We hire out orchard and groundworks machines, and growers ask us for one that trenches along the tree row and feeds the roots in the same pass. We want a tracked trenching and fertilizing machine, led by one person on foot.

1. Volume: 300 machines a year. Mid-priced: hire income must repay it, but a breakdown costs us more than a dearer part.
2. Trench: at least 300 mm deep and 300 mm wide, at 750 m an hour or faster in ordinary loam.
3. Fertilizer: carry 110 kg of granules and lay up to 3 kg a metre in the trench. The rate must be adjustable, and the soil should fall back over it.
4. Access: at most 1,200 mm wide. It must pass under branches at 1,350 mm with the tool in any position.
5. Transport: our trailer beds are 2,800 mm long, with 12 degree ramps. The machine climbs them under its own power with no fertilizer aboard, and weighs at most 950 kg then.
6. Ground: mean pressure no more than 35 kPa when loaded, so that irrigated soil is not rutted.
7. Duty: 400 hours a year for six years, among stones, roots, wet soil and corrosive fertilizer, with pressure washing after each hire.
8. Users: hirers with ten minutes' instruction. All driving controls are on one side, and hand levers withstand a 200 N pull. Moving drive parts other than the tracks are covered against hands.
9. Service: cutting parts are changed in the field with ordinary spanners, without draining oil.
10. Diesel engine with 12 V electric start.

The maker should be an established farm-machinery works with fabrication, machining, assembly and painting, and the usual foundries, heat treaters, moulders, gear cutters and component distributors.

# The design

**What the trench asks for**

I aim for a cut about 340 mm wide and 350 mm deep at 0.88 km/h. That moves 0.342 × 0.355 × 883 = 107 m³ of soil an hour. I allow 450 N·m at a 343 rpm rotor, which is 16 kW, and 560 N·m for shocks. A 22 kW diesel gives 95 N·m at 2,200 rpm. The other governing loads are a track slipping under full pull, the cylinder at relief pressure, and a hirer hauling on a lever with 200 N.

**A drive that fits inside its own trench**

A digging chain would reach the depth, but its links and pins all run in grit. I choose a rotor of 414 mm tip diameter. At full depth its axis lies 148 mm below ground, so a drive case beside it would plough uncut soil. The case therefore goes between two discs.

Each disc carries eight blades, bent inward and outward in turn. Together they cut 342 mm but leave a 134 mm strip in the middle. A welded share takes that strip, with two wear-steel edges and a folded prow ahead of the case. At 43 mm of travel per turn, each of the four blades of one bend takes about 11 mm.

**One engine, two belt drives**

A hydraulic rotor drive at about 72% efficiency would need 16.2 / 0.72 = 22.5 kW, the whole engine. Belts, gears and chain lose far less. Three B-section belts run rearward and two run forward to the travel gearbox.

The tool pulley turns on the lift axis, so raising the arm does not change belt tension. The reduction is 118/70 × 60/25 × 19/12 = 6.4. This gives 612 N·m before losses against the 450 needed. Belt slip should limit shocks, at a torque still to be tested.

The 20AH chain pulls 560 / 0.0964 = 5.8 kN at peak. The rotor shaft is 40 mm 42CrMo4 in 6208 bearings. With all cutting on the chain-side disc at 450 N·m, the nearer bearing carries about 6.9 kN. Taking its rating as 30 kN, that gives (30/6.9)³ million turns, about 4,000 hours.

**Slow travel on soft ground**

Four wheels would stand on small patches. Two 180 mm tracks with 852 mm between end rollers carry 960 kg at 31 kPa.

The sprocket moves 504 mm a turn. Belt, gearbox and 17:53 final gears bring it to 29 rpm, or 883 m an hour. I take 470 N·m a side as the slip case: 5.9 kN at the track, more than the 4.7 kN each track carries. The final pinion's teeth see 5,900 / (34 × 3 × 0.30) = 193 MPa before shocks, so they are case-hardened 16MnCr5.

The sprocket sits in front because the arm and its cylinder fill the rear. The price is that the track's pull passes round the rear idler. A recoil spring holds the idler with 6.1 kN and lets it give 25 mm for a stone. In the slip case the idler sees 11.7 kN and runs onto its stop.

**Lifting tool and hopper together**

A hopper on the body would stay upright but need a flexible chute to a moving arm. I mount hopper, auger and chute on the arm, so the outlet stays behind the rotor. The hopper stands level when the trench is about 300 mm deep, and leans forward as the tool rises.

The 50 mm cylinder pushes 27.5 kN at 140 bar. Its shortest lever, at full depth, is 137 mm, giving 3.8 kN·m. Tool and load, about 300 kg, need 300 × 9.81 × 0.619 = 1.8 kN·m even if all of it hung at the rotor. A counterbalance valve holds the arm if a hose bursts. For blade changes a steel strut must lock it up as well, because a valve can leak; the model still lacks this strut. How it goes on from beside the machine, and not from under the tool, has to be worked out. At 10 L/min the 260 mm stroke takes about 3 s.

**Metering the granules**

A 100 mm auger with 30 mm pitch, turning at 330 rpm, sweeps 64 L/min, or 4.3 L a metre. A sliding gate sets the inlet. More than one turn of flight is roofed between inlet and outlet, so a standing auger holds the load back. An M6 shear bolt in the auger's chain wheel yields in a jam.

**Controls, cables and covers**

The operator walks on the left, where the levers stand. Push-pull cables work clutches, gears and throttle without electronics. The gear, range and steering cables cross above the travel pulley. Two cylinder hoses are clamped to a sheet floor that shuts off the belts from below. The tailpipe leaves at the rear right, away from the operator.

**Making 300 a year**

Pressing dies would stand idle at this volume. Frame and covers are laser cut or sawn, folded and welded:
- S355 for the frame, mostly 5 to 10 mm plate
- 1.9 mm DC01 for most panels
- S235 for brackets

Arm case, wheels, hubs and bearing housings are sand castings, so they get draft, and machining stock where parts seat or run. Drive shafts are turned from quenched and tempered bar. Blades are cut, bent, hardened and ground.

I buy the engine, gearbox, clutches, tracks, belts, chains, hydraulics and battery.

**Assembly and service**

Once its rivet nuts and small fittings are in, the welded frame takes rollers and idlers. The gearbox with both final drives drops in from above, is shimmed, and then receives its half shafts from outside. Engine and travel belt follow. The arm is built on the bench, hung in bronze bushes, joined to the engine by its own belt, and fitted with the feed box, rotor and hopper. The lever bank slides in as one unit before the covers close. Tracks go on last.

Each blade hangs on two M10 bolts and the share on two fitted M12 bolts. None of them opens the oil space.

**Check against the brief**

- Trench: 342 mm wide, 355 mm deep at the blades and 326 mm under the share, met by geometry. Speed is 883 m an hour by gearing; holding it in loam is to be tested.
- 110 kg carried: the hopper holds 108 L, so it needs granules of 1.02 kg/L filled to the brim. Lighter ones miss the 110 kg: the buyer must tell us which granules are used, and for those the hopper must grow. At full depth it leans 13 degrees rearward, so whether a brimful load stays in while digging is to be tested. Missed with the tool raised, because the hopper then leans 39 degrees or more and a full load runs forward. Fill it with the tool down. The hopper needs a latched lid that holds a full load at 65 degrees, and the headboard must clear it; balance with that load raised is to be worked out.
- 3 kg a metre: needs the auger about 70% full; to be tested, as are placement and soil return. The rate is adjustable, as the gate opens from 0 to 30 mm: met.
- Width: 1,054 mm over the clutch knob, about 1,070 mm with a steering lever pulled right out, met.
- Height: about 1,190 mm with the tool right up, met.
- Length: 2,460 mm with the arm level, met.
- Ramp: share and blades clear a 12 degree ramp by about 40 mm, and the climb takes 850 × 9.81 × sin 12° = 1.7 kN where each track's drive is sized for 5.9 kN, both met. The arm must be right up and the hopper empty. Balance on the slope in that state has to be worked out.
- Mass: 850 kg estimated, to be weighed.
- Ground pressure: 31 kPa mean at that mass plus 110 kg, to be confirmed by weighing.
- Life: rotor bearings reach about 4,000 hours against 2,400; seals, blades and painted feed parts are to be tested, with pressure washing included.
- Driving controls on the left: met. Whether ten minutes' instruction is enough is to be tested with hirers.
- 200 N on levers: a steering lever sees 200 × 345 / 269 = 256 MPa against 355. The gear lever comes closer to yield at its cable hole, so a pull test decides. The tool clutch lever sees most if hauled upward: 200 × 270 / 112 = 482 MPa at its pivot hole, too much for S355. The 8 mm decompression rod sees 200 × 85 / 50 = 340 MPa at the root of its handle, where S235 would yield at 235. Both are therefore of quenched and tempered 42CrMo4, which yields at 750 MPa or more; the rod is bent before it is hardened.
- Covers: missed in three places. A sheet pan closes the gap between the left main plate and the belt floor, 15 mm clear of the flywheel's rim, and the plate has no slot beside it. The lid lets hot air out through slots 10 mm wide, because a hand in an open window would be only 174 mm from the flywheel; cooling is to be tested. But from under the engine a hand can still come up inside the left main plate, through 65 mm beside the engine's cylinder, and over the plate's top edge to the rim and the belts beyond it. So the engine must stop before anyone reaches under the machine. A sheet that shuts this way, and still lets the engine drop in, has to be worked out. The feed chain's guard is open toward the arm and at its rear underside, so the tool clutch must be out and the rotor at rest before anyone reaches there. It needs a closed underside and a back; how the back is held behind both chain wheels has to be worked out. In the deck, the gear lever's window is 84 by 110 mm, and a hand in it is less than 60 mm from the travel pulley. Fingers can also reach the belts through the range, steering and valve levers' slots, which are 18 mm wide. So hands must stay out of these openings while the engine runs. Sheets must part the levers from the belts; how they let the cables through, and come off for a belt change, has to be worked out.
- Field service: spanners change blades and share with the oil left in, but this stays open until the strut that locks the arm up is in the model.
- Diesel and 12 V start: met.
- Price: not costed; it must be worked out and set against hire income before release.

Three more weak spots are mine. Nothing stops the machine when the operator lets go, and the rotor has no brake. Letting go of a held handle must throw out both clutches and brake tracks and rotor; that needs clutches opened by springs in place of the over-centre ones, and stopping times are to be tested. The hopper's shallow sides, at about 22 degrees, need raking at the end of a load; steeper sides or an agitator must be worked out. With the arm 23 degrees below level the blades clear the ground by only 1 mm, so it must be raised further for travel.

I haven't put these changes into the model that follows. All of them hold up its release.

design.py (build123d, millimetres) builds the pieces and their assembly, and ends with product, the parts list, where each made piece names the folder of its shop programs. Its other words: bodies: what moves as one, the first standing still; joins: how the copies of a body hold; joints: a tree, each at 0 in the pose drawn; stops: copies that meet at the end of a range; loops: pins that close a linkage; couples: gears, screws, belts and cables; followers: pushed along until they touch; springs: their two ends; cables: drawn only; order: each copy with the way it comes from, and how far; show: about six seconds of the product at work; digs: goes into the ground; carries: the load of its use; yearly: how many are made in a year; spec: the ratings, loads, sizes and flows of such a product; drives: what moves each axis; tools: tool points with their payload. Part 1 of 7:

FILE: design.py
"""Tracked orchard trenching and fertilizing machine. x runs to the rear, y to the machine's right, z up."""

import math
from functools import cache

from build123d import *


# Stock sheet and plate
SHIM, GUARD_SHEET, SKIN, SHEET, PLATE_5, PLATE_6, PLATE_10, PLATE_13, PLATE_16, PLATE_25 = 0.76, 1.52, 1.9, 3.04, 4.76, 6.35, 9.53, 12.7, 15.88, 25.4
EDGE_BREAK = (0.2, 0.5)  # cut edges are brushed round by so much, on both faces, before bending, welding and coating; drawn square
PITCH = {6: 1, 8: 1.25, 10: 1.5, 12: 1.75, 14: 1.5, 16: 2, 22: 1}
CORE = {6: 5, 8: 6.8, 10: 8.5, 12: 10.2, 14: 12.5, 16: 14}
CLEAR = {6: 6.6, 8: 9, 10: 11, 12: 13.5, 16: 17.5}
RIVET_NUT, OIL_PLUG = 9, 14  # the hole of an M6 rivet nut; DIN 906 M14 x 1.5
KEYWAY = {20: (6, 6, 3.5), 25: (8, 7, 4), 35: (10, 8, 5), 40: (12, 8, 5), 42: (12, 8, 5), 48: (14, 9, 5.5)}  # DIN 6885: width, height, depth in the shaft
DRAFT, TIGHT, PRESSED = 1.5, 0.006, 0.02  # a bearing's seat on a shaft is k5, TIGHT over its radius; what is pressed in finds its hole PRESSED under size
SLIDING, FLOAT = 0.015, 0.2  # only the ring that turns against its load is tight: a standing outer ring slides in a seat H7, SLIDING over size, and has FLOAT to its shoulder
DOWEL_SEAT, DOWEL_FLOAT, DOWEL_DEPTH = 8.02, 0.5, 12  # a case or cover slips over its first ISO 8734 8 m6 dowel with a reamed hole, and over the second with a slot that has DOWEL_FLOAT each way

# Tracks: rubber, 180 x 72 x 36
TRACK_Y, TRACK_WIDTH, TRACK_PITCH, CARCASS, TREAD, RIDGE = 400, 180, 72, 16, 14, 20
SPROCKET, SPROCKET_R, SPROCKET_TEETH = (-955, 210), 72, 7
IDLER, IDLER_R, IDLER_TRAVEL = (26, 202), 80, (-55, 10)
ROLLER_R, ROLLER_HALF, BEARING_SHOULDER = 52, 46, 22
WHEEL_BEARING, WHEEL_GROOVE, WHEEL_SEAL = (20, 47, 14), (49.5, 1.85), (20, 47, 7)  # a 6204, the groove of a DIN 472 circlip, and a shaft seal over grease, at each end of each wheel
ROLLER_Z = TREAD + CARCASS + ROLLER_R
ROLLER_X = [-888 + 284 * k for k in range(4)]
CARRIER = (-475, IDLER[1] + IDLER_R - ROLLER_R)
BEAM_HALF, BEAM_LOW, BEAM_TOP, BEAM_X = 55, 48, 155, (-880, -63)
GUIDE_X, GUIDE_BOLT = (-724, -164), 41
TENSION_Z, FORK_BACK, STUD_LENGTH, STUD_IN = 180, IDLER[0] - 95, 325, 30
STUD_HOLE, IDLER_SLOT_X = 20, -105  # the stud passes the rear cross member freely, however the stem cocks in its play
RECOIL_WIRE, RECOIL_D, RECOIL_COILS, RECOIL_FREE, RECOIL_FITTED, RECOIL_STROKE = 15, 84, 9, 250, 215, 25  # 175 N/mm: 6.1 kN at rest, which is 0.7 of the machine's weight, and 10.5 kN when a stone has pushed the idler right in
RECOIL_FLANGE, SEAT_FLANGE, PLUNGER_FLANGE, PLUNGER_D, RECOIL_SPIGOT, RECOIL_HOLE, RECOIL_BOLT_HOLE = 76, 6, 8, 32, 10, 25, 12.5
RECOIL_SLOT = ((-760, -511), (-37, 37))
STEM_X = (-260, FORK_BACK - PLATE_16)

# Frame
CROSS_X, CROSS_SIZE, CROSS_HALF = (-787, -350), (60, 50), 440
CROSS_TOP = BEAM_TOP + CROSS_SIZE[1]
GUIDE_TUBE_X = (CROSS_X[1] + CROSS_SIZE[0] / 2, STEM_X[1] + IDLER_TRAVEL[0])  # the rear cross member holds and closes the front end of each guide tube
MAIN_Y, MAIN_LOW, MAIN_TOP = 165, 165, 318
MAIN_OUT = MAIN_Y + PLATE_10
DOUBLER_BOLTS = [(-40 + 60 * k, 200 + 40 * k) for k in range(3)]
END_SIZE, POST, POST_TOP, RAIL, RAIL_WALL, STAY = (50, 40), 30, 688, 30, 3, 25
END_TOP = MAIN_TOP + END_SIZE[1]
STAY_X = (-985, -660, -310)
SHELF_X, SHELF_ARM_X, SHELF_OUT = (-1135, -228), (-1000, -450), 490
SHELF_Z = END_TOP + POST + SHEET

# Hood, deck and skirt
NOSE_X, HOOD_Y, HOOD_TOP, SHOULDER, HOOD_LIP = -1400, 280, 740, 50, 212
DECK_Y, DECK_Z, SKIRT_LOW, CORNER, SEAM_X = 500, 590, 340, 100, -585
BODY_X, BODY_Y, RAIL_Y, RAIL_Z = NOSE_X + SKIN, HOOD_Y - SKIN, DECK_Y - SKIN, DECK_Z - SKIN
POST_X, POST_Y = (BODY_X + POST / 2, -POST / 2), BODY_Y - POST / 2
RAIL_X = (NOSE_X + CORNER, -CORNER)
DECK_OUTER_X, DECK_INNER_X, DECK_CORNER_SCREW = (-1285, -1135, -1003, -804, -610, -556, -286, -115), (-1375, -1080, -819, -610, -556, -280, -25), (-24, -416)
DECK_OUTER_Y, DECK_INNER_Y = -485, -294
SKIRT_SCREW_X, SKIRT_SCREW_Z = (-1265, -1050, -835, -620), (570, 357)
WALL_SCREW_Z, NOSE_SCREW_Z, BOARD_SCREW_Z = (606, 674), (400, 640), (630, 660)
LID_Y, LID_WINDOW, HINGE, HINGE_X, LATCH_X = 226, (-760, -445, -38, 142), (231, 746), (-1265, -980, -725, -440, -155), (-1268, -935, -658, -205)
LID_RIB, LID_RIB_X, LID_RIB_Y, LID_OPEN, LATCH_THROW = 20, (-1370, -30), 190, 100, 7
STRUT_X, STRUT_FOOT, STRUT_HEAD, STRUT_EYE = -1125, (-232, 590), (81, 712), 18
BOARD_TOP, BOARD_LOW, WING_STRIP, WING_LIP = 1020, 590, 30, 20
WING_REACH, WING_DROP, WING_LOW = 270, 28, (770, 888)  # the wings dip into the raised hopper
KEY_SWITCH, STOP_BUTTON, PANEL_HOLE = (-935, 668), (-868, 660), 22
REGULATOR, REGULATOR_SCREW, FUSE, THROTTLE, THROTTLE_SCREW = (-1015, 638), 23, (-880, 612), (-545, 700), ((-560, 672), (-530, 672))
BATTERY_X, BATTERY_Y, BATTERY_HEIGHT, BATTERY_PLAY, BATTERY_STOP = (-531, -253), (300, 475), 190, 0.5, 120  # EN 50342 case L3, 278 x 175 x 190 at its largest
TANK_X, TANK_Y, TANK_HEIGHT, TANK_BOLTS = (-1120, -620), (302, 486), 255, [(x, y) for x in (-1070, -670) for y in (340, 445)]
ROOF_X, ROOF_Z, ROOF_BOLT_X, ROOF_BOLT_Z = (-612, -243), 640, (-570, -290), 668
CLEANER, INTAKE_X, HOSE_Z = (-165, 385, 545), -555, 715

# Controls
LEVER_AXIS, LEVER_ROD, HUB_LENGTH, WAVE = (-400, 385), 14, 37.5, 0.5
LEVER_WAVE, LEVER_PLAY, SET_COLLAR, LEVER_LUG, LUG_BOLT = 2.5, 0.25, (16, 28, 12), 32, 18  # a DIN 137 B 16 washer is 1.6 flat and 3.2 or more free; DIN 705 collars
CABLE_AT, CABLE_ASIDE, CRANK_AT, CRANK_ASIDE, CRANK_ANGLE = 60, 10, 56, 16, 95  # the gear, range and steering cables hang on cranks that stand out from their levers
CABLE_STOP_Y, CABLE_STOP_Z, CABLE_STOP_HALF, CABLE_BEND, CABLE_Z = -456, 450, 20, 100, RAIL_Z - 10  # they rise from one stop, and cross over the travel pulley through the inner deck rail
GEAR_PIN, GEAR_FLAT, FORK_HALF, FORK_SEAT, FORK_TOP, SELECT_AT, SELECT_STOP, GEAR_SELECT = 32, 14.5, 7.2, 42, 85, 100, -42, (0, 17)  # tipped forward, the gear lever takes the second rail of the H
CLUTCH_LEVER_X, GEAR_LEVER_X, RANGE_LEVER_X, STEER_X = -1290, -1250, -1210, (-1110, -1050)
CABLE_X = [CLUTCH_LEVER_X + CABLE_ASIDE, *[x + CRANK_ASIDE for x in (GEAR_LEVER_X, RANGE_LEVER_X, *STEER_X)]]
LEVER_SHAFT_X = (CLUTCH_LEVER_X - HUB_LENGTH / 2, STEER_X[1] + HUB_LENGTH / 2 + LEVER_PLAY + SET_COLLAR[2] + 1)
STEER_LEAN, GEAR_LEAN, RANGE_LEAN = 22, 6, 21  # degrees inward from upright
STEER_SWING, GEAR_SWING, RANGE_SWING, CLUTCH_SWING, VALVE_SWING = (-0.5, 38), (-10, 16), (-0.5, 20), (-30, 0), (-22, 22)
VALVE_PIVOT, VALVE_BOLTS = (-470, -412, 512), [(x, z) for x in (-565, -403) for z in (486, 384)]
TOOL_LEVER, TOOL_LEVER_ROD, TOOL_LEVER_SWING, TOOL_CABLE_AT, TOOL_STOP_X, DECOMPRESSOR = (27, -180, 614), 16, (-9.5, 28), 50, -26, (-112, 455)

# Engine, belts and travel gearing
CRANK, ENGINE_FOOT_X, ENGINE_FOOT_Y, ENGINE_RAIL = (-640, 430), (-715, -425), 100, (76, 60)
ENGINE_Z = CROSS_TOP + ENGINE_RAIL[1]
PUMP, OIL_TANK_BOLTS = (-700, 160, 490), ((-1310, 292), (-1190, 292))
GROOVE_PITCH, GROOVE_TOP, GROOVE_DEPTH, GROOVE_ANGLE, OVER_PITCH = 19, 16.4, 14.3, 38, 3.5  # V-belt section B
GROOVE_Y = [270 + GROOVE_PITCH * k for k in range(5)]
ENGINE_PULLEY_R, TRAVEL_PULLEY_R, TOOL_PULLEY_R, PULLEY_Y, PULLEY_SEAT = 70, 94, 118, (258, 358), 332
TRAVEL_INPUT, TRAVEL_SEAT, GEARBOX_HALF = (-1190, 450), 276, 85
JOCKEY_R, BELT_BACK, POST_HALF = 75, 6, 22
# Each jockey bears on the back of its belt's slack run, and is clamped in a slanting slot: its slack end, direction and length, and where a new belt has it.
# Each slot takes up 41 of its belt. With the jockeys off, the travel belt has 54 to spare and the tool belt 84; each needs 34 to pass over a rim
TRAVEL_SLOT, TOOL_SLOT = ((-925, 490), 200, 80, 12), ((-30, 420), 30, 55, 11)
SLIDE_BOLTS = [(-73, 12), (-105, 12)]  # along and across the slot from the tool jockey, which lies beside the rear post
FLOOR_Y, FLOOR_TONGUE, HOSE_CLAMP, HOSE_PITCH = -250, 42, (-215, -281), 20
PAN_REACH = 225  # from the crank's axis to the pan under the flywheel, whose rim has a radius of 210
SILENCER, SILENCER_Y, SILENCER_R, EXHAUST_STUB, EXHAUST_STAY = (255, 475), -175, 52, (-155, 515), (-150, 450)
TAILPIPE, TAILPIPE_WALL, TAILPIPE_BEND, TAILPIPE_X, TAILPIPE_END = 35, 2, 70, -49, (60, 249)
FINAL_MODULE, FINAL_TEETH, FINAL_ANGLE, FINAL_Y = 3, (17, 53), 150, (110, 144)
FINAL_CENTRES = FINAL_MODULE * sum(FINAL_TEETH) / 2
FINAL_ROOM, FINAL_WALL, CASE_FLOOR = [(0, 0, 87), (FINAL_CENTRES, 0, 35)], 18, 12
AXLE_Y, AXLE_SPIGOT, AXLE_BOLT_R, FLANGE, HALF_SHAFT_Y = (151, 350), 95, 61, 12, (82, 424)
GEAR_HUB, GEAR_RECESS = 64, 6  # the final gear rests by its hub in a recess of the gearbox until the half shaft is in
SHAFT, WIDE_BEARING, NECK = 40, (40, 80, 18), 55

# Tool arm; u runs along it from the lift axis, v across it
PIVOT, ARM_SLOPE, ARM_LENGTH, LIFT = (225, 450), 23, 619, (-25.7, 52)  # right up, blades and share clear a ramp of 15 degrees; the hopper then leans forward, so it is emptied first
ARM_HALF, ARM_WALL, COUNTER_U = 51, 16, 170
ARM_ROOM = [(0, 0, 80), (COUNTER_U, 0, 131), (ARM_LENGTH, 0, 119)]
TOOL_MODULE, TOOL_TEETH, SHIFT_TRAVEL, SHIFT_CRANK, SHIFT_Y, SHIFT_PAD = 4, (25, 60), 32, 80, 12, 94  # the long crank keeps the swing short: out of gear, the lever clears the belt guard with the arm right up
TOOTH_LEAD = 6.1  # the tooth ends that meet in shifting are pointed at 90 degrees
TOOL_CHAIN, TOOL_CHAIN_TEETH, TOOL_CHAIN_Y, CHAIN_TOOTH = (31.75, 19.05, 19, 30), (12, 19), 14.5, 17.6  # 20AH: pitch, roller, inner width, plate height
TOOL_CHAIN_PLATE, TOOL_CHAIN_PIN = 4.8, (9.5, 44.3)  # the joining link's longer pins point to the cover, and clear it by 1.9
WHEEL_SEAT, WHEEL_HUB, COLLAR_D, COLLAR_Y = 48, 66, 56, -13
SLIPPER, SLIPPER_R, TENSIONER_V, TENSIONER_BOLT = (380, 211.3), 163, 102, 46
FEED_CHAIN, FEED_CHAIN_TEETH, FEED_CHAIN_Y = (12.7, 8.51, 7.75, 11), (14, 23), 203  # 08B
HOUSING_SPIGOT, HOUSING_BOLT_R, HOUSING_IN = 92, 57, 41
ARM_SEAL, SEAL_Y, NOSE_R, NOSE_Y = (72, 12), 63, 42, 76
CUP_Y, CUP_SEAT, CUP_PRESS = (65, 78, 90), 72, 0.09
TRUNNION_SPIGOT, TRUNNION_BOLT_R, TRUNNION_D, TRUNNION_END, INPUT_BEARING, INPUT_SHOULDER = 70, 63, 88, 220, (35, 72, 17), 189
BUSH_D, BRACKET_BOLTS, RELEASE_BOLT = 96, ((-165, -55), (-120, -120), (-85, -25), (-50, -85)), (-105, -70)
CYLINDER_BASE, CYLINDER_LUG, PIN_D, PIN_LENGTH = (-275, 225), (122, -170), 25, 2 * ARM_HALF + 0.8

# Rotor
BLADES, BLADE_Y, BLADE_BEND, BLADE_KNEE, BLADE_TIP, BLADE_HALF = 8, 116, 60, (162, 22), (60, 56), 35  # the wing lies ahead of its radial line, which gives the edge 17 to 21 degrees of relief
BLADE_HOLES, BLADE_BEVEL, BLADE_LAND = ((99, -16), (99, 16)), 30, 1
DISC_Y, DISC_R, HUB_R, HUB_END, HUB_SEAT, HUB_BOLT_R, CAP_SCREW_R = BLADE_Y + PLATE_6, 117, 55, 162, 144, 70, 43
HUB_FLANGE, DISC_STUD, CASTLE, COTTER = 16, 45, (18, 10, 16, 15), 2.5  # DIN 935 M12: across flats, height of the hexagon, crown, height

# Centre share, for the strip between the discs; s runs along the case's underside from the rotor, n out from it
SHARE_S, SHARE_N, PROW_HALF, PROW_BEND = (-232, 65), 139.5, 49, 11  # the prow is folded to 90 degrees
POINTS = [(-104, 260), (138, 160)]  # two edges, which lift at 16 to 30 degrees: one leads case and prow through the uncut ground, the other cleans the floor between the blades
POINT_LENGTH, POINT_HALF, POINT_BEVEL, POINT_LAND = 100, 60, 35, 2
EAR_N, EAR_S, EAR_ANGLE, EAR_R, EAR_PAD, FITTED, FITTED_LENGTH = 160, -262, -6, 22, 18, 13, 75  # two ears of the case take it, on DIN 609 M12 fitted bolts

# Hopper, feed and shields; a and b run level and upright when the hopper stands level
HOPPER_TILT, HOPPER_A, HOPPER_HALF, HOPPER_RIM, HOPPER_KNEE = 39, (186, 665), 432, 324, 129
THROAT_A, THROAT_HALF, THROAT_B, TAB_LOW, HOPPER_BOLT_B, HOPPER_BOLT_Y = (313, 491), 49, -22, -53, -42, (-32, 0, 32)
AUGER, TROUGH_R, FLIGHT_R, FLIGHT_PITCH, AUGER_SHAFT, AUGER_BOLT = (366, -121), 55, 50, 30, 20, 45
INLET_EDGE, OUTLET_EDGE, TROUGH_END = 22, -11, (490.5, -66)  # more than a whole turn of flight lies covered between inlet and outlet, so that a standing auger holds the load back
OUTLET_REACH, PADDLE_Y, TUBE_BOLT_Y = 38, (-49, -14), -36  # the auger brings 64 L/min, and the outlet, 41 x 88, passes 110; a paddle sweeps it
FEED_WHEEL_Y, SHEAR_BOLT_Y, AUGER_GROOVE = (199.5, 226), 218, (19, 1.3)  # the feed wheel lies between two DIN 471 circlips, and drives through the shear bolt alone
TUNNEL_ARC, TUNNEL_TOP, TUNNEL_BOLTS = (-10, 160), -62, [(324, -75), (450, -80)]
REST_BOLTS, BRACKET_RIB_Y, MOUTH_RIB = [TUNNEL_BOLTS[0], (356, -75)], 17, (18, 13)
GATE_B, GATE_OPEN, GATE_TRAVEL, GATE_ROD_A, GATE_GUIDE_Y = -60, 20, 30, 400, 235
CHUTE_BACK, CHUTE_FRONT = ((441, -127), (522, -457)), ((353, -180), (462, -478))
BAR_A, BAR_SIZE, SHIELD_Y, SHIELD_BOLT = 474, (40, 16), (88, 233), 30
SHIELD = [(12, -280, 10), (430, -165, 130), (528, -165, 110), (630, -253, 20), (628, -320, 50), (20, -305, 10)]
FEED_IN = ARM_HALF + SHIM
FEED_Y, FEED_GUARD_Y, FEED_GUARD_END, FEED_GUARD_R = FEED_IN + PLATE_10, (178, SHIELD_Y[1] + SHEET - GUARD_SHEET), (363, -113), 66
STRAP_ANGLE, STRAP_BOLT_R, TAIL_BOLT, GRID_B = 52, 87, (38, -290), 60
GUARD_Y, GUARD_R, GUARD_BOLT_Y, GUARD_BOLT_Z = (202.5, 365), 146, -382, (374, 476, 568)
GUARD_FRONT, GUARD_STAY_BOLTS = (6, 352), [(152, -222), (152, -272)]

UP, DOWN, REAR, FRONT, LEFT, RIGHT = (0, 0, 1), (0, 0, -1), (1, 0, 0), (-1, 0, 0), (0, -1, 0), (0, 1, 0)
SIDES = (-1, 1)
BASE = (Align.CENTER, Align.CENTER, Align.MIN)


# ---------------------------------------------------------------- sketches and features


def polar(r, angle, about=(0, 0)):
    return about[0] + r * math.cos(math.radians(angle)), about[1] + r * math.sin(math.radians(angle))


def bearing_to(a, b):
    return math.degrees(math.atan2(b[1] - a[1], b[0] - a[0]))


def ring_of(r, count, first=0, about=(0, 0)):
    return [polar(r, first + 360 * k / count, about) for k in range(count)]


def turned_by(point, angle):
    return polar(math.hypot(*point), bearing_to((0, 0), point) + angle)


def rounded(points, closed):
    """Lines and arcs through corners (x, y) or (x, y, radius)."""
    corners, stops = [Vector(p[0], p[1]) for p in points], []
    for k, p in enumerate(corners):
        if len(points[k]) < 3:
            stops.append([p])
            continue
        back, on = (corners[k - 1] - p).normalized(), (corners[(k + 1) % len(corners)] - p).normalized()
        half, r = math.radians(back.get_angle(on)) / 2, points[k][2]
        stops.append([p + back * (r / math.tan(half)), p + (back + on).normalized() * (r / math.sin(half) - r), p + on * (r / math.tan(half))])
    edges = []
    for k, stop in enumerate(stops):
        if len(stop) == 3:
            edges.append(Edge.make_three_point_arc(*stop))
        following = stops[(k + 1) % len(stops)][0]
        if (closed or k < len(stops) - 1) and (following - stop[-1]).length > 1e-6:
            edges.append(Edge.make_line(stop[-1], following))
    return edges


def facing_up(edges):
    face = Face(Wire(edges))
    return face if face.normal_at().Z > 0 else -face


def outline(points):
    return facing_up(rounded(points, True))


def band(points, t):
    """The section of a bent strip: one face runs through the corners, and the metal lies t to the left of it."""
    corners = [Vector(p[0], p[1]) for p in points]
    ways = [(b - a).normalized() for a, b in zip(corners, corners[1:])]
    other = []
    for point, corner, a, b in zip(points, corners, [ways[0], *ways], [*ways, ways[-1]]):
        mitre = Vector(-a.Y - b.Y, a.X + b.X) / (1 + a.dot(b))
        moved = corner + mitre * t
        other.append((moved.X, moved.Y, point[2] - math.copysign(1, a.cross(b).Z) * t) if len(point) > 2 else (moved.X, moved.Y))
    return outline([*points, *other[::-1]])


def tangents(circles):
    """For circles (x, y, r) in anticlockwise order: the outward direction of the straight that leaves each."""
    return [bearing_to(a, b) - math.degrees(math.acos((a[2] - b[2]) / math.dist(a[:2], b[:2]))) for a, b in zip(circles, [*circles[1:], circles[0]])]


def wraps(circles):
    """The angle through which a belt lies on each circle. A circle with a negative radius bears on the belt's back."""
    leave = tangents(circles)
    return [(leave[k] - leave[k - 1]) % 360 - 360 * (r < 0) for k, (_, _, r) in enumerate(circles)]


def hull(circles, grow=0):
    """The outline of a belt round circles (x, y, r) in anticlockwise order."""
    leave, edges = tangents(circles), []
    for k, ((x, y, r), sweep) in enumerate(zip(circles, wraps(circles))):
        start, following = leave[k - 1], circles[(k + 1) % len(circles)]
        edges.append(Edge.make_three_point_arc(*[polar(r + grow, start + sweep * f, (x, y)) for f in (0, 0.5, 1)]))
        edges.append(Edge.make_line(polar(r + grow, leave[k], (x, y)), polar(following[2] + grow, leave[k], following)))
    return facing_up(edges)


def stations(circles, pitch, teeth, first, per_link=1):
    """The links of a chain round its pitch circles, as (x, y, outward direction, number of the circle or None). One lies at the angle first on the first circle."""
    leave, runs = tangents(circles), []
    for k, ((x, y, r), sweep) in enumerate(zip(circles, wraps(circles))):
        following = circles[(k + 1) % len(circles)]
        a, b = polar(r, leave[k], (x, y)), polar(following[2], leave[k], following)
        runs.append((sweep * teeth[k] / 360 if teeth[k] else math.radians(sweep) * r / pitch, k, leave[k - 1], sweep))
        runs.append((math.dist(a, b) / pitch, None, leave[k], (a, b)))
    total = sum(run[0] for run in runs)
    stretch = 1 + (round(total) - total) / sum(run[0] for run in runs if run[1] is None)
    links, ahead = [], ((first - leave[-1]) * teeth[0] / 360) % (1 / per_link)
    for count, k, angle, extent in runs:
        count *= stretch if k is None else 1
        while ahead < count:
            f, ahead = ahead / count, ahead + 1 / per_link
            if k is None:
                links.append((*[p + (q - p) * f for p, q in zip(*extent)], angle, None))
            else:
                links.append((*polar(circles[k][2], angle + extent * f, circles[k]), angle + extent * f, k))
        ahead -= count
    return links


def half_section(points):
    """Corners (radius, z) of a turned piece, ready to revolve about Z."""
    return Plane.XZ * outline(points)


def both_ends(points):
    return [*points, *[(r, -z, *rest) for r, z, *rest in points[::-1]]]


def involute(module, teeth, backlash=0.2):
    """A spur gear of 20 degrees with a tooth on +X."""
    pitch_r = module * teeth / 2
    base, tip, root = pitch_r * math.cos(math.radians(20)), pitch_r + module, pitch_r - 1.25 * module
    roll = lambda r: math.tan(math.acos(min(base / r, 1))) - math.acos(min(base / r, 1))
    half = lambda r: math.degrees((math.pi * module / 2 - backlash) / (2 * pitch_r) + roll(pitch_r) - roll(r))
    ease = module * (0.19 + 4.9 / teeth)  # the fillet that a hob leaves
    low, step, edges = max(base, root + ease), 360 / teeth, []
    foot = [(root + ease * (1 - math.sin(a)), ease * (1 - math.cos(a))) for a in (0, math.pi / 4, math.pi / 2)]
    foot = [(r, half(r) + math.degrees(aside / r)) for r, aside in foot]
    radii = [low + (tip - low) * f for f in (0, 0.15, 0.4, 0.7, 1)]
    for k in range(teeth):
        for way in (-1, 1):
            flank = [polar(r, k * step + way * half(r)) for r in radii]
            edges += [Edge.make_three_point_arc(*flank[:3]), Edge.make_three_point_arc(*flank[2:])]
            edges.append(Edge.make_three_point_arc(*[polar(r, k * step + way * a) for r, a in foot]))
            if low > root + ease:
                edges.append(Edge.make_line(polar(root + ease, k * step + way * half(low)), flank[0]))
        edges.append(Edge.make_three_point_arc(*[polar(tip, k * step + way * half(tip)) for way in (-1, 0, 1)]))
        edges.append(Edge.make_three_point_arc(*[polar(root, k * step + a) for a in (foot[-1][1], step / 2, step - foot[-1][1])]))
    return facing_up(edges)


def pitch_radius(chain, teeth):
    return chain[0] / 2 / math.sin(math.pi / teeth)


def chain_teeth(chain, teeth):
    """An ISO 606 chain wheel with a roller seat on +X."""
    r, seat, step, edges = pitch_radius(chain, teeth), 0.505 * chain[1], 360 / teeth, []
    tip, land = r + 0.22 * chain[0], step * 0.07
    for k in range(teeth):
        centre = polar(r, k * step)
        cradle = [polar(seat, k * step + a, centre) for a in (-118, 180, 118)]
        edges += [Edge.make_line(polar(tip, (k - 0.5) * step + land), cradle[0]), Edge.make_three_point_arc(*cradle), Edge.make_line(cradle[2], polar(tip, (k + 0.5) * step - land))]
        edges.append(Edge.make_three_point_arc(*[polar(tip, (k + 0.5) * step + way * land) for way in (-1, 0, 1)]))
    return facing_up(edges)


def folded(faces, t, r):
    """Flanges and bends of a sheet. Each face is a list of corners, anticlockwise seen from the side where the metal lies, and shares one edge with an earlier face."""
    sharp = [[Vector(p) for p in face] for face in faces]
    normals = [sum((a.cross(b) for a, b in zip(face, [*face[1:], face[0]])), Vector()).normalized() for face in sharp]
    flat, solids = list(sharp), []
    for k in range(1, len(sharp)):
        j, p, q = next((j, p, q) for j in range(k) for p, q in zip(sharp[j], [*sharp[j][1:], sharp[j][0]]) if p in sharp[k] and q in sharp[k])
        along, angle = (q - p).normalized(), normals[j].get_angle(normals[k])
        convex = normals[j].cross(normals[k]).dot(along) > 0
        radius, spans = r if convex else r + t, []
        setback = radius * math.tan(math.radians(angle / 2))
        for m, inward in ((j, normals[j].cross(along)), (k, along.cross(normals[k]))):
            kept, cuts = [], []
            for a, b in zip(flat[m], [*flat[m][1:], flat[m][0]]):
                da, db = (a - p).dot(inward) - setback, (b - p).dot(inward) - setback
                kept += [a] if da > 0 else []
                if da * db < 0:
                    kept.append(a + (b - a) * (da / (da - db)))
                    cuts.append((kept[-1] - p).dot(along))
            flat[m] = kept
            spans.append(sorted(cuts))
        start = p + normals[j].cross(along) * setback
        a, b = start + along * max(s[0] for s in spans), start + along * min(s[-1] for s in spans)
        centre = start + normals[j] * (-radius if convex else radius)
        section = Face(Wire.make_polygon([a, b, b + normals[j] * t, a + normals[j] * t]))
        solids.append(Solid.revolve(section, angle, Axis(centre, along if convex else -along)))
    return [Solid.extrude(Face(Wire.make_polygon(face)), n * t) for face, n in zip(flat, normals)] + solids


def block(x, y, z, mode=Mode.ADD, r=0, about=Axis.Z):
    """A box between two values on each axis, its edges along one axis rounded."""
    solid = Solid.make_box(*[abs(b - a) for a, b in (x, y, z)], Plane((min(x), min(y), min(z))))
    add(solid.fillet(r, solid.edges().filter_by(about)) if r else solid, mode=mode)


def boss(d, length, spots, along=UP, mode=Mode.ADD):
    add([Solid.make_cylinder(d / 2, length, Plane(Vector(spot), z_dir=along)) for spot in spots], mode=mode)


def drill(d, depth, spots, along=UP):
    boss(d, depth, spots, along, Mode.SUBTRACT)


def tap(d, depth, spots, along=UP):
    """Blind threads, drilled three pitches deeper."""
    drill(d, depth, spots, along)
    drill(CORE[d], depth + 3 * PITCH[d], spots, along)
    points = [Plane(Vector(spot) + Vector(along) * (depth + 3 * PITCH[d]), z_dir=along) for spot in spots]
    add([Solid.make_cone(CORE[d] / 2, 0, CORE[d] / 2 / math.tan(math.radians(70)), point) for point in points], mode=Mode.SUBTRACT)


def dowel_holes(d, depth, spots):
    """Reamed downward, below which the drill goes 1 deeper."""
    pilot = round(d - 0.2, 1)
    drill(d, depth, spots, DOWN)
    drill(pilot, depth + 1, spots, DOWN)
    add([Solid.make_cone(pilot / 2, 0, pilot / 2 / math.tan(math.radians(70)), Plane((x, y, z - depth - 1), z_dir=DOWN)) for x, y, z in spots], mode=Mode.SUBTRACT)


def slot_face(a, b, width):
    return hull([(*a, width / 2), (*b, width / 2)])


def dowel_slot(first, second):
    """The centres of the ends of the second dowel's slot, which points at the first."""
    return [polar(s * DOWEL_FLOAT, bearing_to(first, second), second) for s in SIDES]


def key_seat(d, middle, length, turn=0):
    """A DIN 6885 seat on the +X side of a shaft along Z, or turned from there."""
    width, _, depth = KEYWAY[d]
    reach = (length - width) / 2
    extrude(Rot(0, 0, turn) * (Plane.YZ.offset(d / 2 - depth) * slot_face((0, middle - reach), (0, middle + reach), width)), depth + 10, mode=Mode.SUBTRACT)


def keyway_top(d):
    return d / 2 + KEYWAY[d][1] - KEYWAY[d][2] + 0.3


def hub_keyway(d, keys=1, play=0):
    """On the +X side; a second key lies opposite."""
    half = (KEYWAY[d][0] + play) / 2
    block((-keyway_top(d) * (keys - 1), keyway_top(d)), (-half, half), (-500, 500), Mode.SUBTRACT)


def box_section(w, h, wall):
    corners = lambda inset, r: [(sx * (w / 2 - inset), sy * (h / 2 - inset), r) for sx, sy in ((-1, -1), (1, -1), (1, 1), (-1, 1))]
    return Face(outline(corners(0, 1.5 * wall)).outer_wire(), [outline(corners(wall, 0.5 * wall)).outer_wire()])


def angle_section(size, wall):
    return outline([(0, 0), (size, 0), (size, wall), (wall, wall), (wall, size), (0, size)])


def rod_along(points, d, radius, bore=0):
    """Round stock bent through the corners."""
    stops = [[Vector(points[0])]]
    for a, p, b in zip(*[[Vector(v) for v in points[k:]] for k in range(3)]):
        back, on = (a - p).normalized(), (b - p).normalized()
        half = math.radians(back.get_angle(on)) / 2
        stops.append([p + back * (radius / math.tan(half)), p + (back + on).normalized() * (radius / math.sin(half) - radius), p + on * (radius / math.tan(half))])
    stops.append([Vector(points[-1])])
    path = Wire([Edge.make_line(a[-1], b[0]) for a, b in zip(stops, stops[1:])] + [Edge.make_three_point_arc(*s) for s in stops[1:-1]])
    start = Plane(stops[0][0], z_dir=stops[1][0] - stops[0][0])
    return Solid.sweep(Face(Wire.make_circle(d / 2, start), [Wire.make_circle(bore / 2, start)] if bore else []), path)


# ---------------------------------------------------------------- sizes that follow from the others

TRAVEL_JOCKEY, TOOL_JOCKEY = [polar(set_at, way, start) for start, way, _, set_at in (TRAVEL_SLOT, TOOL_SLOT)]
FINAL_PINION = polar(FINAL_CENTRES, FINAL_ANGLE, SPROCKET)
FINAL_BOLT_R = FINAL_ROOM[0][2] + FINAL_WALL / 2
FINAL_BOLTS = [polar(FINAL_BOLT_R, a) for a in (65, 122, 180, 238, 295)] + [(FINAL_CENTRES + FINAL_ROOM[1][2] + FINAL_WALL / 2, 0)]
FINAL_DOWELS = [polar(FINAL_BOLT_R, a) for a in (94, 266)]
AXLE_BOLTS = ring_of(AXLE_BOLT_R, 4, 45)
AXLE_TURN = FINAL_ANGLE + 180 / FINAL_TEETH[1]
COUNTER_TURN = 180 + 180 / TOOL_TEETH[1]
COUNTER = turned_by((COUNTER_U, 0), -ARM_SLOPE - HOPPER_TILT)
FLANK = tangents([ARM_ROOM[1], ARM_ROOM[0]])[0] - 90  # slope of the case's top between lift axis and counter shaft
PAD_SCREWS = [(f, y) for f in (10, 112) for y in (-32, 30)]
FILLER, COVER_PLUGS = (34, -14), [polar(103, -62, (ARM_LENGTH, 0)), (290, 40)]  # filler, drain and level plug: with 8 L of oil the counter gear still dips at full depth
ARM_LOOP = [*ARM_ROOM, ARM_ROOM[1]]


def rim_point(k, share):
    """On the middle of the arm case's wall, a share of the way along its straight number k."""
    a, b, way = ARM_LOOP[k], ARM_LOOP[(k + 1) % 4], tangents(ARM_LOOP)[k]
    return tuple(p + (q - p) * share for p, q in zip(polar(a[2] + ARM_WALL / 2, way, a), polar(b[2] + ARM_WALL / 2, way, b)))


FEED_BOLTS = [rim_point(2, 0.4 + 0.22 * k) for k in range(3)]
RIM_BOLT_PITCH = math.dist(*FEED_BOLTS[:2])
UNDERSIDE = tangents(ARM_LOOP)[1] + 90  # slope of the case's underside between counter shaft and rotor
SHARE_EARS, EAR_ROOTS = [[(EAR_S, n), polar(n, EAR_ANGLE)] for n in (EAR_N, EAR_N - 60)]
TENSIONER_BOLTS = [(SLIPPER[0] + s * TENSIONER_BOLT, TENSIONER_V) for s in SIDES]
COVER_BOLTS = [rim_point(0, 0.3), *[rim_point(1, s) for s in (0.05, 0.28, 0.5, 0.72, 0.94)], rim_point(2, 0.08), rim_point(3, 0.1)]
COVER_BOLTS += [polar(ARM_ROOM[2][2] + ARM_WALL / 2, a, ARM_ROOM[2]) for a in (-30, 30)] + [polar(ARM_ROOM[0][2] + ARM_WALL / 2, a) for a in (125, 195)]
COVER_DOWELS = [polar(ARM_ROOM[0][2] + ARM_WALL / 2, 160), polar(ARM_ROOM[2][2] + ARM_WALL / 2, 0, ARM_ROOM[2])]
HOUSING_BOLTS = [p for u in (COUNTER_U, ARM_LENGTH) for p in ring_of(HOUSING_BOLT_R, 4, 45, (u, 0))]
TRUNNION_BOLTS = ring_of(TRUNNION_BOLT_R, 6, 30)
TOOL_CHAIN_LOOP = [(u, 0, pitch_radius(TOOL_CHAIN, z)) for u, z in zip((COUNTER_U, ARM_LENGTH), TOOL_CHAIN_TEETH)] + [(*SLIPPER, -SLIPPER_R)]
FEED_CHAIN_LOOP = [(*p, pitch_radius(FEED_CHAIN, z)) for p, z in zip((COUNTER, AUGER), FEED_CHAIN_TEETH)]
FEED_TURN = COUNTER_TURN - ARM_SLOPE - HOPPER_TILT
TOOL_LINKS = stations(TOOL_CHAIN_LOOP, TOOL_CHAIN[0], (*TOOL_CHAIN_TEETH, 0), COUNTER_TURN)
FEED_LINKS = stations(FEED_CHAIN_LOOP, FEED_CHAIN[0], FEED_CHAIN_TEETH, FEED_TURN)
ROTOR_TURN = next(link[2] for link in TOOL_LINKS if link[3] == 1)
FEED_WHEEL_TURN = next(link[2] for link in FEED_LINKS if link[3] == 1) - 90
SHIFT_SWING = math.degrees(math.asin(SHIFT_TRAVEL / 2 / SHIFT_CRANK))


def lug_at(lift):
    """Where the cylinder's rod pin stands in x and z."""
    u, v = turned_by(CYLINDER_LUG, -ARM_SLOPE - lift)
    return PIVOT[0] + u, PIVOT[1] + v


CYLINDER_LENGTH, CYLINDER_OPEN, CYLINDER_SHUT = [math.dist(CYLINDER_BASE, lug_at(lift)) for lift in (0, *LIFT)]


def slot_ends(lean, swing, height, rod=LEVER_ROD):
    """Where a lever's slot ends, at a height above its pivot, so that the ends stop it."""
    reach = lambda angle, way: max(way * (z * math.tan(math.radians(angle))) for z in (height - SKIN, height)) + rod / 2 / math.cos(math.radians(angle)) + 0.2
    return -reach(lean - swing[1], -1), reach(lean - swing[0], 1)


# ---------------------------------------------------------------- frame


@cache
def make_track_beam():
    with BuildPart() as beam:
        section = band([(BEAM_HALF, BEAM_LOW), (BEAM_HALF, BEAM_TOP, 11), (-BEAM_HALF, BEAM_TOP, 11), (-BEAM_HALF, BEAM_LOW)], PLATE_5)
        extrude(Plane.YZ.offset(ROLLER_X[0] - 40) * section, ROLLER_X[-1] - ROLLER_X[0] + 80)
        side = [(ROLLER_X[0] - 30, BEAM_LOW, 20), (ROLLER_X[-1] + 30, BEAM_LOW, 20), (ROLLER_X[-1] + 30, 95, 20), (BEAM_X[1], 122, 10), (BEAM_X[1], 170)]
        side += [(BEAM_X[0], 170), (BEAM_X[0], 122, 10), (ROLLER_X[0] - 30, 100, 20)]
        extrude(Plane.XZ * outline(side), 70, both=True, mode=Mode.INTERSECT)
        block((IDLER_SLOT_X, 0), (-15, 15), (140, 170), Mode.SUBTRACT, 8)  # the idler runs in this slot
        block(*RECOIL_SLOT, (140, 170), Mode.SUBTRACT, 5)  # the recoil spring dips into this one, and soil falls through it
        drill(CLEAR[12], 140, [(x, -70, ROLLER_Z) for x in ROLLER_X], RIGHT)
        drill(CLEAR[8], 140, [(x + s * GUIDE_BOLT, -70, ROLLER_Z + 4) for x in GUIDE_X for s in SIDES], RIGHT)
    return beam.part


@cache
def make_front_cross_member():
    with BuildPart() as member:
        extrude(box_section(*CROSS_SIZE, 4), CROSS_HALF, both=True)
        drill(RECOIL_HOLE, 5, [(CROSS_SIZE[0] / 2, 0, s * TRACK_Y) for s in SIDES], FRONT)  # for the recoil springs' seats
    return member.part


@cache
def make_rear_cross_member():
    with BuildPart() as member:
        extrude(box_section(*CROSS_SIZE, 4), CROSS_HALF, both=True)
        drill(STUD_HOLE, 80, [(-40, 0, s * TRACK_Y) for s in SIDES], REAR)
    return member.part


@cache
def make_cross_member_cap():
    with BuildPart() as cap:
        block(*[(2 - size / 2, size / 2 - 2) for size in CROSS_SIZE], (0, SHEET), r=4)
    return cap.part


def on_axle(points):
    return [polar(math.hypot(*p), bearing_to((0, 0), p) + FINAL_ANGLE, SPROCKET) for p in points]


def by_pivot(points):
    return [(PIVOT[0] + x, PIVOT[1] + z) for x, z in points]


@cache
def make_main_plate():
    with BuildPart() as plate:
        edge = [(BODY_X, MAIN_TOP), (BODY_X, 262, 20), (-1120, 205, 60), (-1035, 100, 70), (-890, 100, 70), (-835, MAIN_LOW)]
        for x in CROSS_X:
            edge += [(x + dx * (CROSS_SIZE[0] / 2 + 0.3), z) for dx, z in ((-1, MAIN_LOW), (-1, CROSS_TOP), (1, CROSS_TOP), (1, MAIN_LOW))]
        edge += [(-60, MAIN_LOW, 80), (200, 335, 20), (195, 385, 10), (165, 420, 10), (160, 450, 10), (25, 420, 20), (0.3, END_TOP), (0.3, MAIN_TOP)]
        extrude(outline(edge), PLATE_10)
        extrude(slot_face((-250, 245), (-110, 245), 60), PLATE_10, mode=Mode.SUBTRACT)  # none beside the flywheel, where a hand would reach the rim
        drill(AXLE_SPIGOT + 1, PLATE_10, [SPROCKET])
        drill(CLEAR[10], PLATE_10, on_axle(FINAL_BOLTS + AXLE_BOLTS))
        drill(CLEAR[12], PLATE_10, by_pivot(BRACKET_BOLTS))
        drill(8, PLATE_10, OIL_TANK_BOLTS)
        drill(CLEAR[8], PLATE_10, DOUBLER_BOLTS)
    return plate.part


@cache
def make_main_plate_doubler():  # it backs the plate's lower edge, which bears the arm
    with BuildPart() as doubler:
        extrude(slot_face(DOUBLER_BOLTS[0], DOUBLER_BOLTS[-1], 36), PLATE_10)
        drill(8, PLATE_10, DOUBLER_BOLTS)
    return doubler.part


@cache
def make_end_member():
    with BuildPart() as member:
        extrude(box_section(*END_SIZE, 3), BODY_Y, both=True)
    return member.part


@cache
def make_engine_rail():
    half, height = ENGINE_RAIL[0] / 2, ENGINE_RAIL[1]
    with BuildPart() as rail:
        section = band([(half, 0), (half, height, 10), (-half, height, 10), (-half, 0)], PLATE_5)
        extrude(Plane.YZ.offset(CROSS_X[0] - 20) * section, CROSS_X[1] - CROSS_X[0] + 40)
        drill(CLEAR[12], PLATE_5, [(x, 0, height) for x in ENGINE_FOOT_X], DOWN)
    return rail.part


@cache
def make_cylinder_lug():
    face, top = CROSS_X[1] + CROSS_SIZE[0] / 2 - CYLINDER_BASE[0], CROSS_TOP - CYLINDER_BASE[1]
    with BuildPart() as lug:
        extrude(outline([(face, top - 44), (-15, top - 44, 15), (32, -18, 25), (32, 32, 28), (-30, 32, 30), (face - 45, top + 12, 5), (face - 45, top), (face, top)]), PLATE_10)
        drill(PIN_D, PLATE_10, [(0, 0)])
    return lug.part


def post_with(end_screws, way):
    with BuildPart() as post:
        extrude(box_section(POST, POST, 3), POST_TOP - END_TOP)
        drill(RIVET_NUT, POST, [(0, -POST / 2, z - END_TOP) for z in WALL_SCREW_Z], RIGHT)
        drill(RIVET_NUT, 4, [(way * POST / 2, 0, z - END_TOP) for z in end_screws], (-way, 0, 0))
    return post.part


@cache
def make_front_post():
    return post_with(NOSE_SCREW_Z, -1)


@cache
def make_rear_post():
    return post_with(BOARD_SCREW_Z, 1)


@cache
def make_side_rail():
    with BuildPart() as rail:
        extrude(box_section(POST, POST, 3), -BODY_X - 2 * POST)
    return rail.part


@cache
def make_shelf_arm():
    with BuildPart() as arm:
        extrude(box_section(POST, POST, 3), SHELF_OUT - 10 - BODY_Y)
    return arm.part


@cache
def make_shelf():
    with BuildPart() as shelf:
        section = band([(BODY_Y - POST + 6, -SHEET), (SHELF_OUT + SHEET, -SHEET, 2 * SHEET), (SHELF_OUT + SHEET, 20)], SHEET)
        extrude(Plane.YZ.offset(SHELF_X[0]) * section, SHELF_X[1] - SHELF_X[0])
        drill(CLEAR[8], SHEET, TANK_BOLTS + [(x, y) for x, y, _ in strap_path()[::3]], DOWN)
    return shelf.part


@cache
def make_battery_stop():
    with BuildPart() as stop:
        extrude(angle_section(20, RAIL_WALL), BATTERY_STOP / 2, both=True)
    return stop.part


def light_tube(length):
    with BuildPart() as tube:
        extrude(box_section(LID_RIB, LID_RIB, 2), length)
    return tube.part


@cache
def make_roof_post():
    return light_tube(ROOF_Z - SHELF_Z)


@cache
def make_inner_deck_rail():  # a closed section, since the whole deck twists it
    with BuildPart() as rail:
        extrude(Pos(RAIL / 2, 10) * box_section(RAIL, 20, RAIL_WALL), -BODY_X)
        drill(RIVET_NUT, RAIL_WALL + 1, [(-DECK_INNER_Y - BODY_Y, 0, x - BODY_X) for x in DECK_INNER_X], RIGHT)
        drill(CLEAR[8], RAIL, [(0, RAIL_Z - CABLE_Z, x - BODY_X) for x in CABLE_X[1:]], REAR)
    return rail.part


@cache
def make_outer_deck_rail():
    with BuildPart() as rail:
        extrude(Plane.XY.offset(-RAIL) * angle_section(RAIL, RAIL_WALL), RAIL_X[1] - RAIL_X[0] + RAIL)
        split(bisect_by=Plane((0, 0, 0), z_dir=(0, 1, 1)))  # mitred to clear the skirt's corner
        drill(RIVET_NUT, RAIL_WALL, [(0, RAIL_Y + DECK_OUTER_Y, x - RAIL_X[0]) for x in DECK_OUTER_X], REAR)
        drill(RIVET_NUT, RAIL_WALL, [(RAIL_Z - SKIRT_SCREW_Z[0], 0, x - RAIL_X[0]) for x in SKIRT_SCREW_X], RIGHT)
    return rail.part


@cache
def make_skirt_rail():
    with BuildPart() as rail:
        extrude(Plane.XY.offset(-RAIL) * angle_section(RAIL, RAIL_WALL), RAIL_X[1] - RAIL_X[0] + RAIL)
        split(bisect_by=Plane((0, 0, 0), z_dir=(1, 0, 1)))  # mitred to clear the skirt's corner
        drill(RIVET_NUT, RAIL_WALL, [(0, SKIRT_SCREW_Z[1] - SKIRT_LOW, x - RAIL_X[0]) for x in SKIRT_SCREW_X], REAR)
    return rail.part


@cache
def make_deck_stay():
    with BuildPart() as stay:
        extrude(box_section(STAY, STAY, 2), RAIL_Y - BODY_Y - RAIL - RAIL_WALL)
    return stay.part


@cache
def make_skirt_stay():
    with BuildPart() as stay:
        extrude(box_section(STAY, STAY, 2), RAIL_Z - SKIRT_LOW - 2 * RAIL_WALL - STAY)
    return stay.part


@cache
def make_belt_floor():  # it keeps the track's mud and the operator's hands from both belts
    front, rear, outer, beside, z = BODY_X + END_SIZE[0] + 1, -END_SIZE[0] - 1, 2 - RAIL_Y, -BODY_Y - 4, SKIRT_LOW - SKIN
    r, tongue = CORNER - SKIN - 2, 2 - GUARD_Y[1]
    with BuildPart() as floor:
        edge = [(front, FLOOR_Y - 2 * SKIN), (front, beside), (BODY_X + 2, beside), (BODY_X + 2, outer, r), (-SKIN - 2, outer, r), (-SKIN - 2, tongue), (FLOOR_TONGUE, tongue)]
        extrude(Plane.XY.offset(z) * outline([*edge, (FLOOR_TONGUE, beside), (rear, beside), (rear, FLOOR_Y - 2 * SKIN)]), SKIN)
        extrude(Plane.YZ.offset(front) * band([(FLOOR_Y, MAIN_TOP), (FLOOR_Y, SKIRT_LOW, 2 * SKIN), (FLOOR_Y - 10, SKIRT_LOW)], SKIN), rear - front)
        drill(CLEAR[6], SKIN, [(*HOSE_CLAMP, z)])
    return floor.part


def pan_path():
    """The upper face of the flywheel's pan, where it dips round the rim."""
    (x, z), top = CRANK, MAIN_TOP + SKIN
    low, high = PAN_REACH * math.tan(math.pi / 8), PAN_REACH * math.sqrt(2) - z + top
    return [(x - high, top, 2 * SKIN), (x - low, z - PAN_REACH, 2 * SKIN), (x + low, z - PAN_REACH, 2 * SKIN), (x + high, top, 2 * SKIN)]


@cache
def make_flywheel_pan():  # it closes the gap between the left main plate and the belt floor
    front, rear, top = BODY_X + END_SIZE[0] + 1, -END_SIZE[0] - 1, MAIN_TOP + SKIN
    with BuildPart() as pan:
        extrude(band([(front, top), *pan_path(), (rear, top)], -SKIN), -FLOOR_Y - MAIN_OUT)
        drill(6, SKIN, [(CRANK[0] + s * 60, CRANK[1] - PAN_REACH, 38) for s in SIDES], LEFT)  # drains, too small for a finger
    return pan.part


@cache
def make_flywheel_pan_side():  # toward the track
    first, *dip, last = pan_path()
    with BuildPart() as side:
        extrude(outline([(first[0], MAIN_TOP + 14), first[:2], *dip, last[:2], (last[0], MAIN_TOP + 14)]), SKIN)
    return side.part


@cache
def make_travel_jockey_post():
    start, way, length, _ = TRAVEL_SLOT
    end, (front, rear), top = polar(length, way, start), [start[0] + s * POST_HALF for s in SIDES], RAIL_Z - RAIL_WALL
    nose = [(*polar(36, way + s * 45, end), 20) for s in SIDES]
    with BuildPart() as post:
        extrude(outline([(front, SKIRT_LOW), (rear, SKIRT_LOW), (rear, top), (front, top), (front, start[1] + 22, 15), *nose, (front, start[1] - 70, 30)]), PLATE_10)
        extrude(slot_face(start, end, CLEAR[12]), PLATE_10, mode=Mode.SUBTRACT)
    return post.part


@cache
def make_tool_jockey_bracket():  # welded to the front of the left rear post
    start, way, length, _ = TOOL_SLOT
    last, first = [tuple(Vector(start) + Vector(turned_by((along + more, aside), way)))[:2] for (along, aside), more in zip(SLIDE_BOLTS, (length, 0))]
    with BuildPart() as bracket:
        extrude(outline([(-POST, END_TOP + 12), (-POST, last[1] + 40), *[(*polar(34, way + 180 + s * 45, first), 20) for s in SIDES]]), PLATE_10)
        extrude(slot_face(first, last, CLEAR[12]), PLATE_10, mode=Mode.SUBTRACT)
    return bracket.part


@cache
def make_tool_jockey_slide():
    with BuildPart() as plate:
        extrude(hull([(0, 0, 24), *[(*spot, 17) for spot in SLIDE_BOLTS]]), PLATE_13)
        drill(12, PLATE_13, [(0, 0), *SLIDE_BOLTS])
    return plate.part


@cache
def make_guard_post():
    with BuildPart() as post:
        block((-15, 15), (0, 5), (0, RAIL_Z - 5 - SKIRT_LOW))
        drill(CLEAR[8], 5, [(0, 0, z - SKIRT_LOW) for z in GUARD_BOLT_Z], RIGHT)
    return post.part


@cache
def make_deck_tab():
    with BuildPart() as tab:
        block((-15, 15), (0, 5), (0, 119))
        drill(RIVET_NUT, 5, [(DECK_CORNER_SCREW[0] + 21, 0, -DECK_CORNER_SCREW[1] - BODY_Y - RAIL)], RIGHT)
    return tab.part


LUG_CORNERS = [(RAIL_WALL - RAIL_Y, SKIRT_LOW + RAIL_WALL), (RAIL_WALL - RAIL_Y, RAIL_Z - RAIL_WALL)]
BANK_BOLTS = [(y + LUG_BOLT, z - s * LUG_BOLT) for s, (y, z) in zip(SIDES, LUG_CORNERS)]

def bank_plate(outer, low, high):
    """The outline of a plate that carries the lever shaft and the cable stop."""
    inner = CABLE_STOP_Y + CABLE_STOP_HALF + 4
    return outline([(outer, low), (LEVER_AXIS[0] + 28, low, 25), (LEVER_AXIS[0] + 28, LEVER_AXIS[1] + 20, 25), (inner, CABLE_STOP_Z + 20, 30), (outer + 28, CABLE_STOP_Z + 60, 30), (outer + 28, high), (outer, high)])


@cache
def make_lever_bracket():  # it stands between the skirt rail and the outer deck rail, and takes the rear end of the lever bank
    (_, low), (_, high) = LUG_CORNERS
    with BuildPart() as bracket:
        extrude(bank_plate(13 - RAIL_Y, low, high), PLATE_6)
        drill(16.3, PLATE_6, [LEVER_AXIS])
        block((CABLE_STOP_Y - 10.5, CABLE_STOP_Y + 10.5), (CABLE_STOP_Z - 0.3, CABLE_STOP_Z + PLATE_10 + 0.3), (0, PLATE_6), Mode.SUBTRACT)
    return bracket.part


@cache
def make_lever_lug():
    with BuildPart() as lug:
        extrude(outline([(4, 0), (LEVER_LUG, 0), (LEVER_LUG, LEVER_LUG, 8), (0, LEVER_LUG), (0, 4)]), PLATE_10)
        drill(8, PLATE_10, [(LUG_BOLT, LUG_BOLT)])
    return lug.part


@cache
def make_lever_cheek():  # the lever bank is built on it on the bench, and slides in from the front
    (_, low), (_, high) = LUG_CORNERS
    with BuildPart() as cheek:
        extrude(bank_plate(8 - RAIL_Y, low + 1, high - 1), PLATE_6)
        drill(16.2, PLATE_6, [LEVER_AXIS])
        drill(CLEAR[8], PLATE_6, BANK_BOLTS)
    return cheek.part


@cache
def make_cable_stop():  # the sheaths of five cables bear on it; its tongue goes into the lever bracket
    a, b = LEVER_SHAFT_X[0], LEVER_SHAFT_X[1] - 2
    with BuildPart() as stop:
        half = [(a, -CABLE_STOP_HALF), (b, -CABLE_STOP_HALF), (b, -10), (b + 10, -10), (b + 14, -7)]
        extrude(Pos(0, CABLE_STOP_Y) * outline(both_ends(half)), PLATE_10)
        drill(CLEAR[8], PLATE_10, [(x, CABLE_STOP_Y) for x in CABLE_X])
    return stop.part


@cache
def make_guard_stay():
    (x, _), (_, y) = GUARD_STAY_BOLTS
    with BuildPart() as stay:
        extrude(outline([(124, -MAIN_OUT), (82, -MAIN_OUT), (x - 16, -236, 30), (x - 16, y - 16, 8), (x + 16, y - 16, 8), (x + 16, -206, 12)]), PLATE_10)
        drill(CLEAR[8], PLATE_10, GUARD_STAY_BOLTS)
    return stay.part


# ---------------------------------------------------------------- running gear

TRACK_LOOP = [(*SPROCKET, SPROCKET_R), (ROLLER_X[0], ROLLER_Z, ROLLER_R), (ROLLER_X[-1], ROLLER_Z, ROLLER_R), (*IDLER, IDLER_R)]
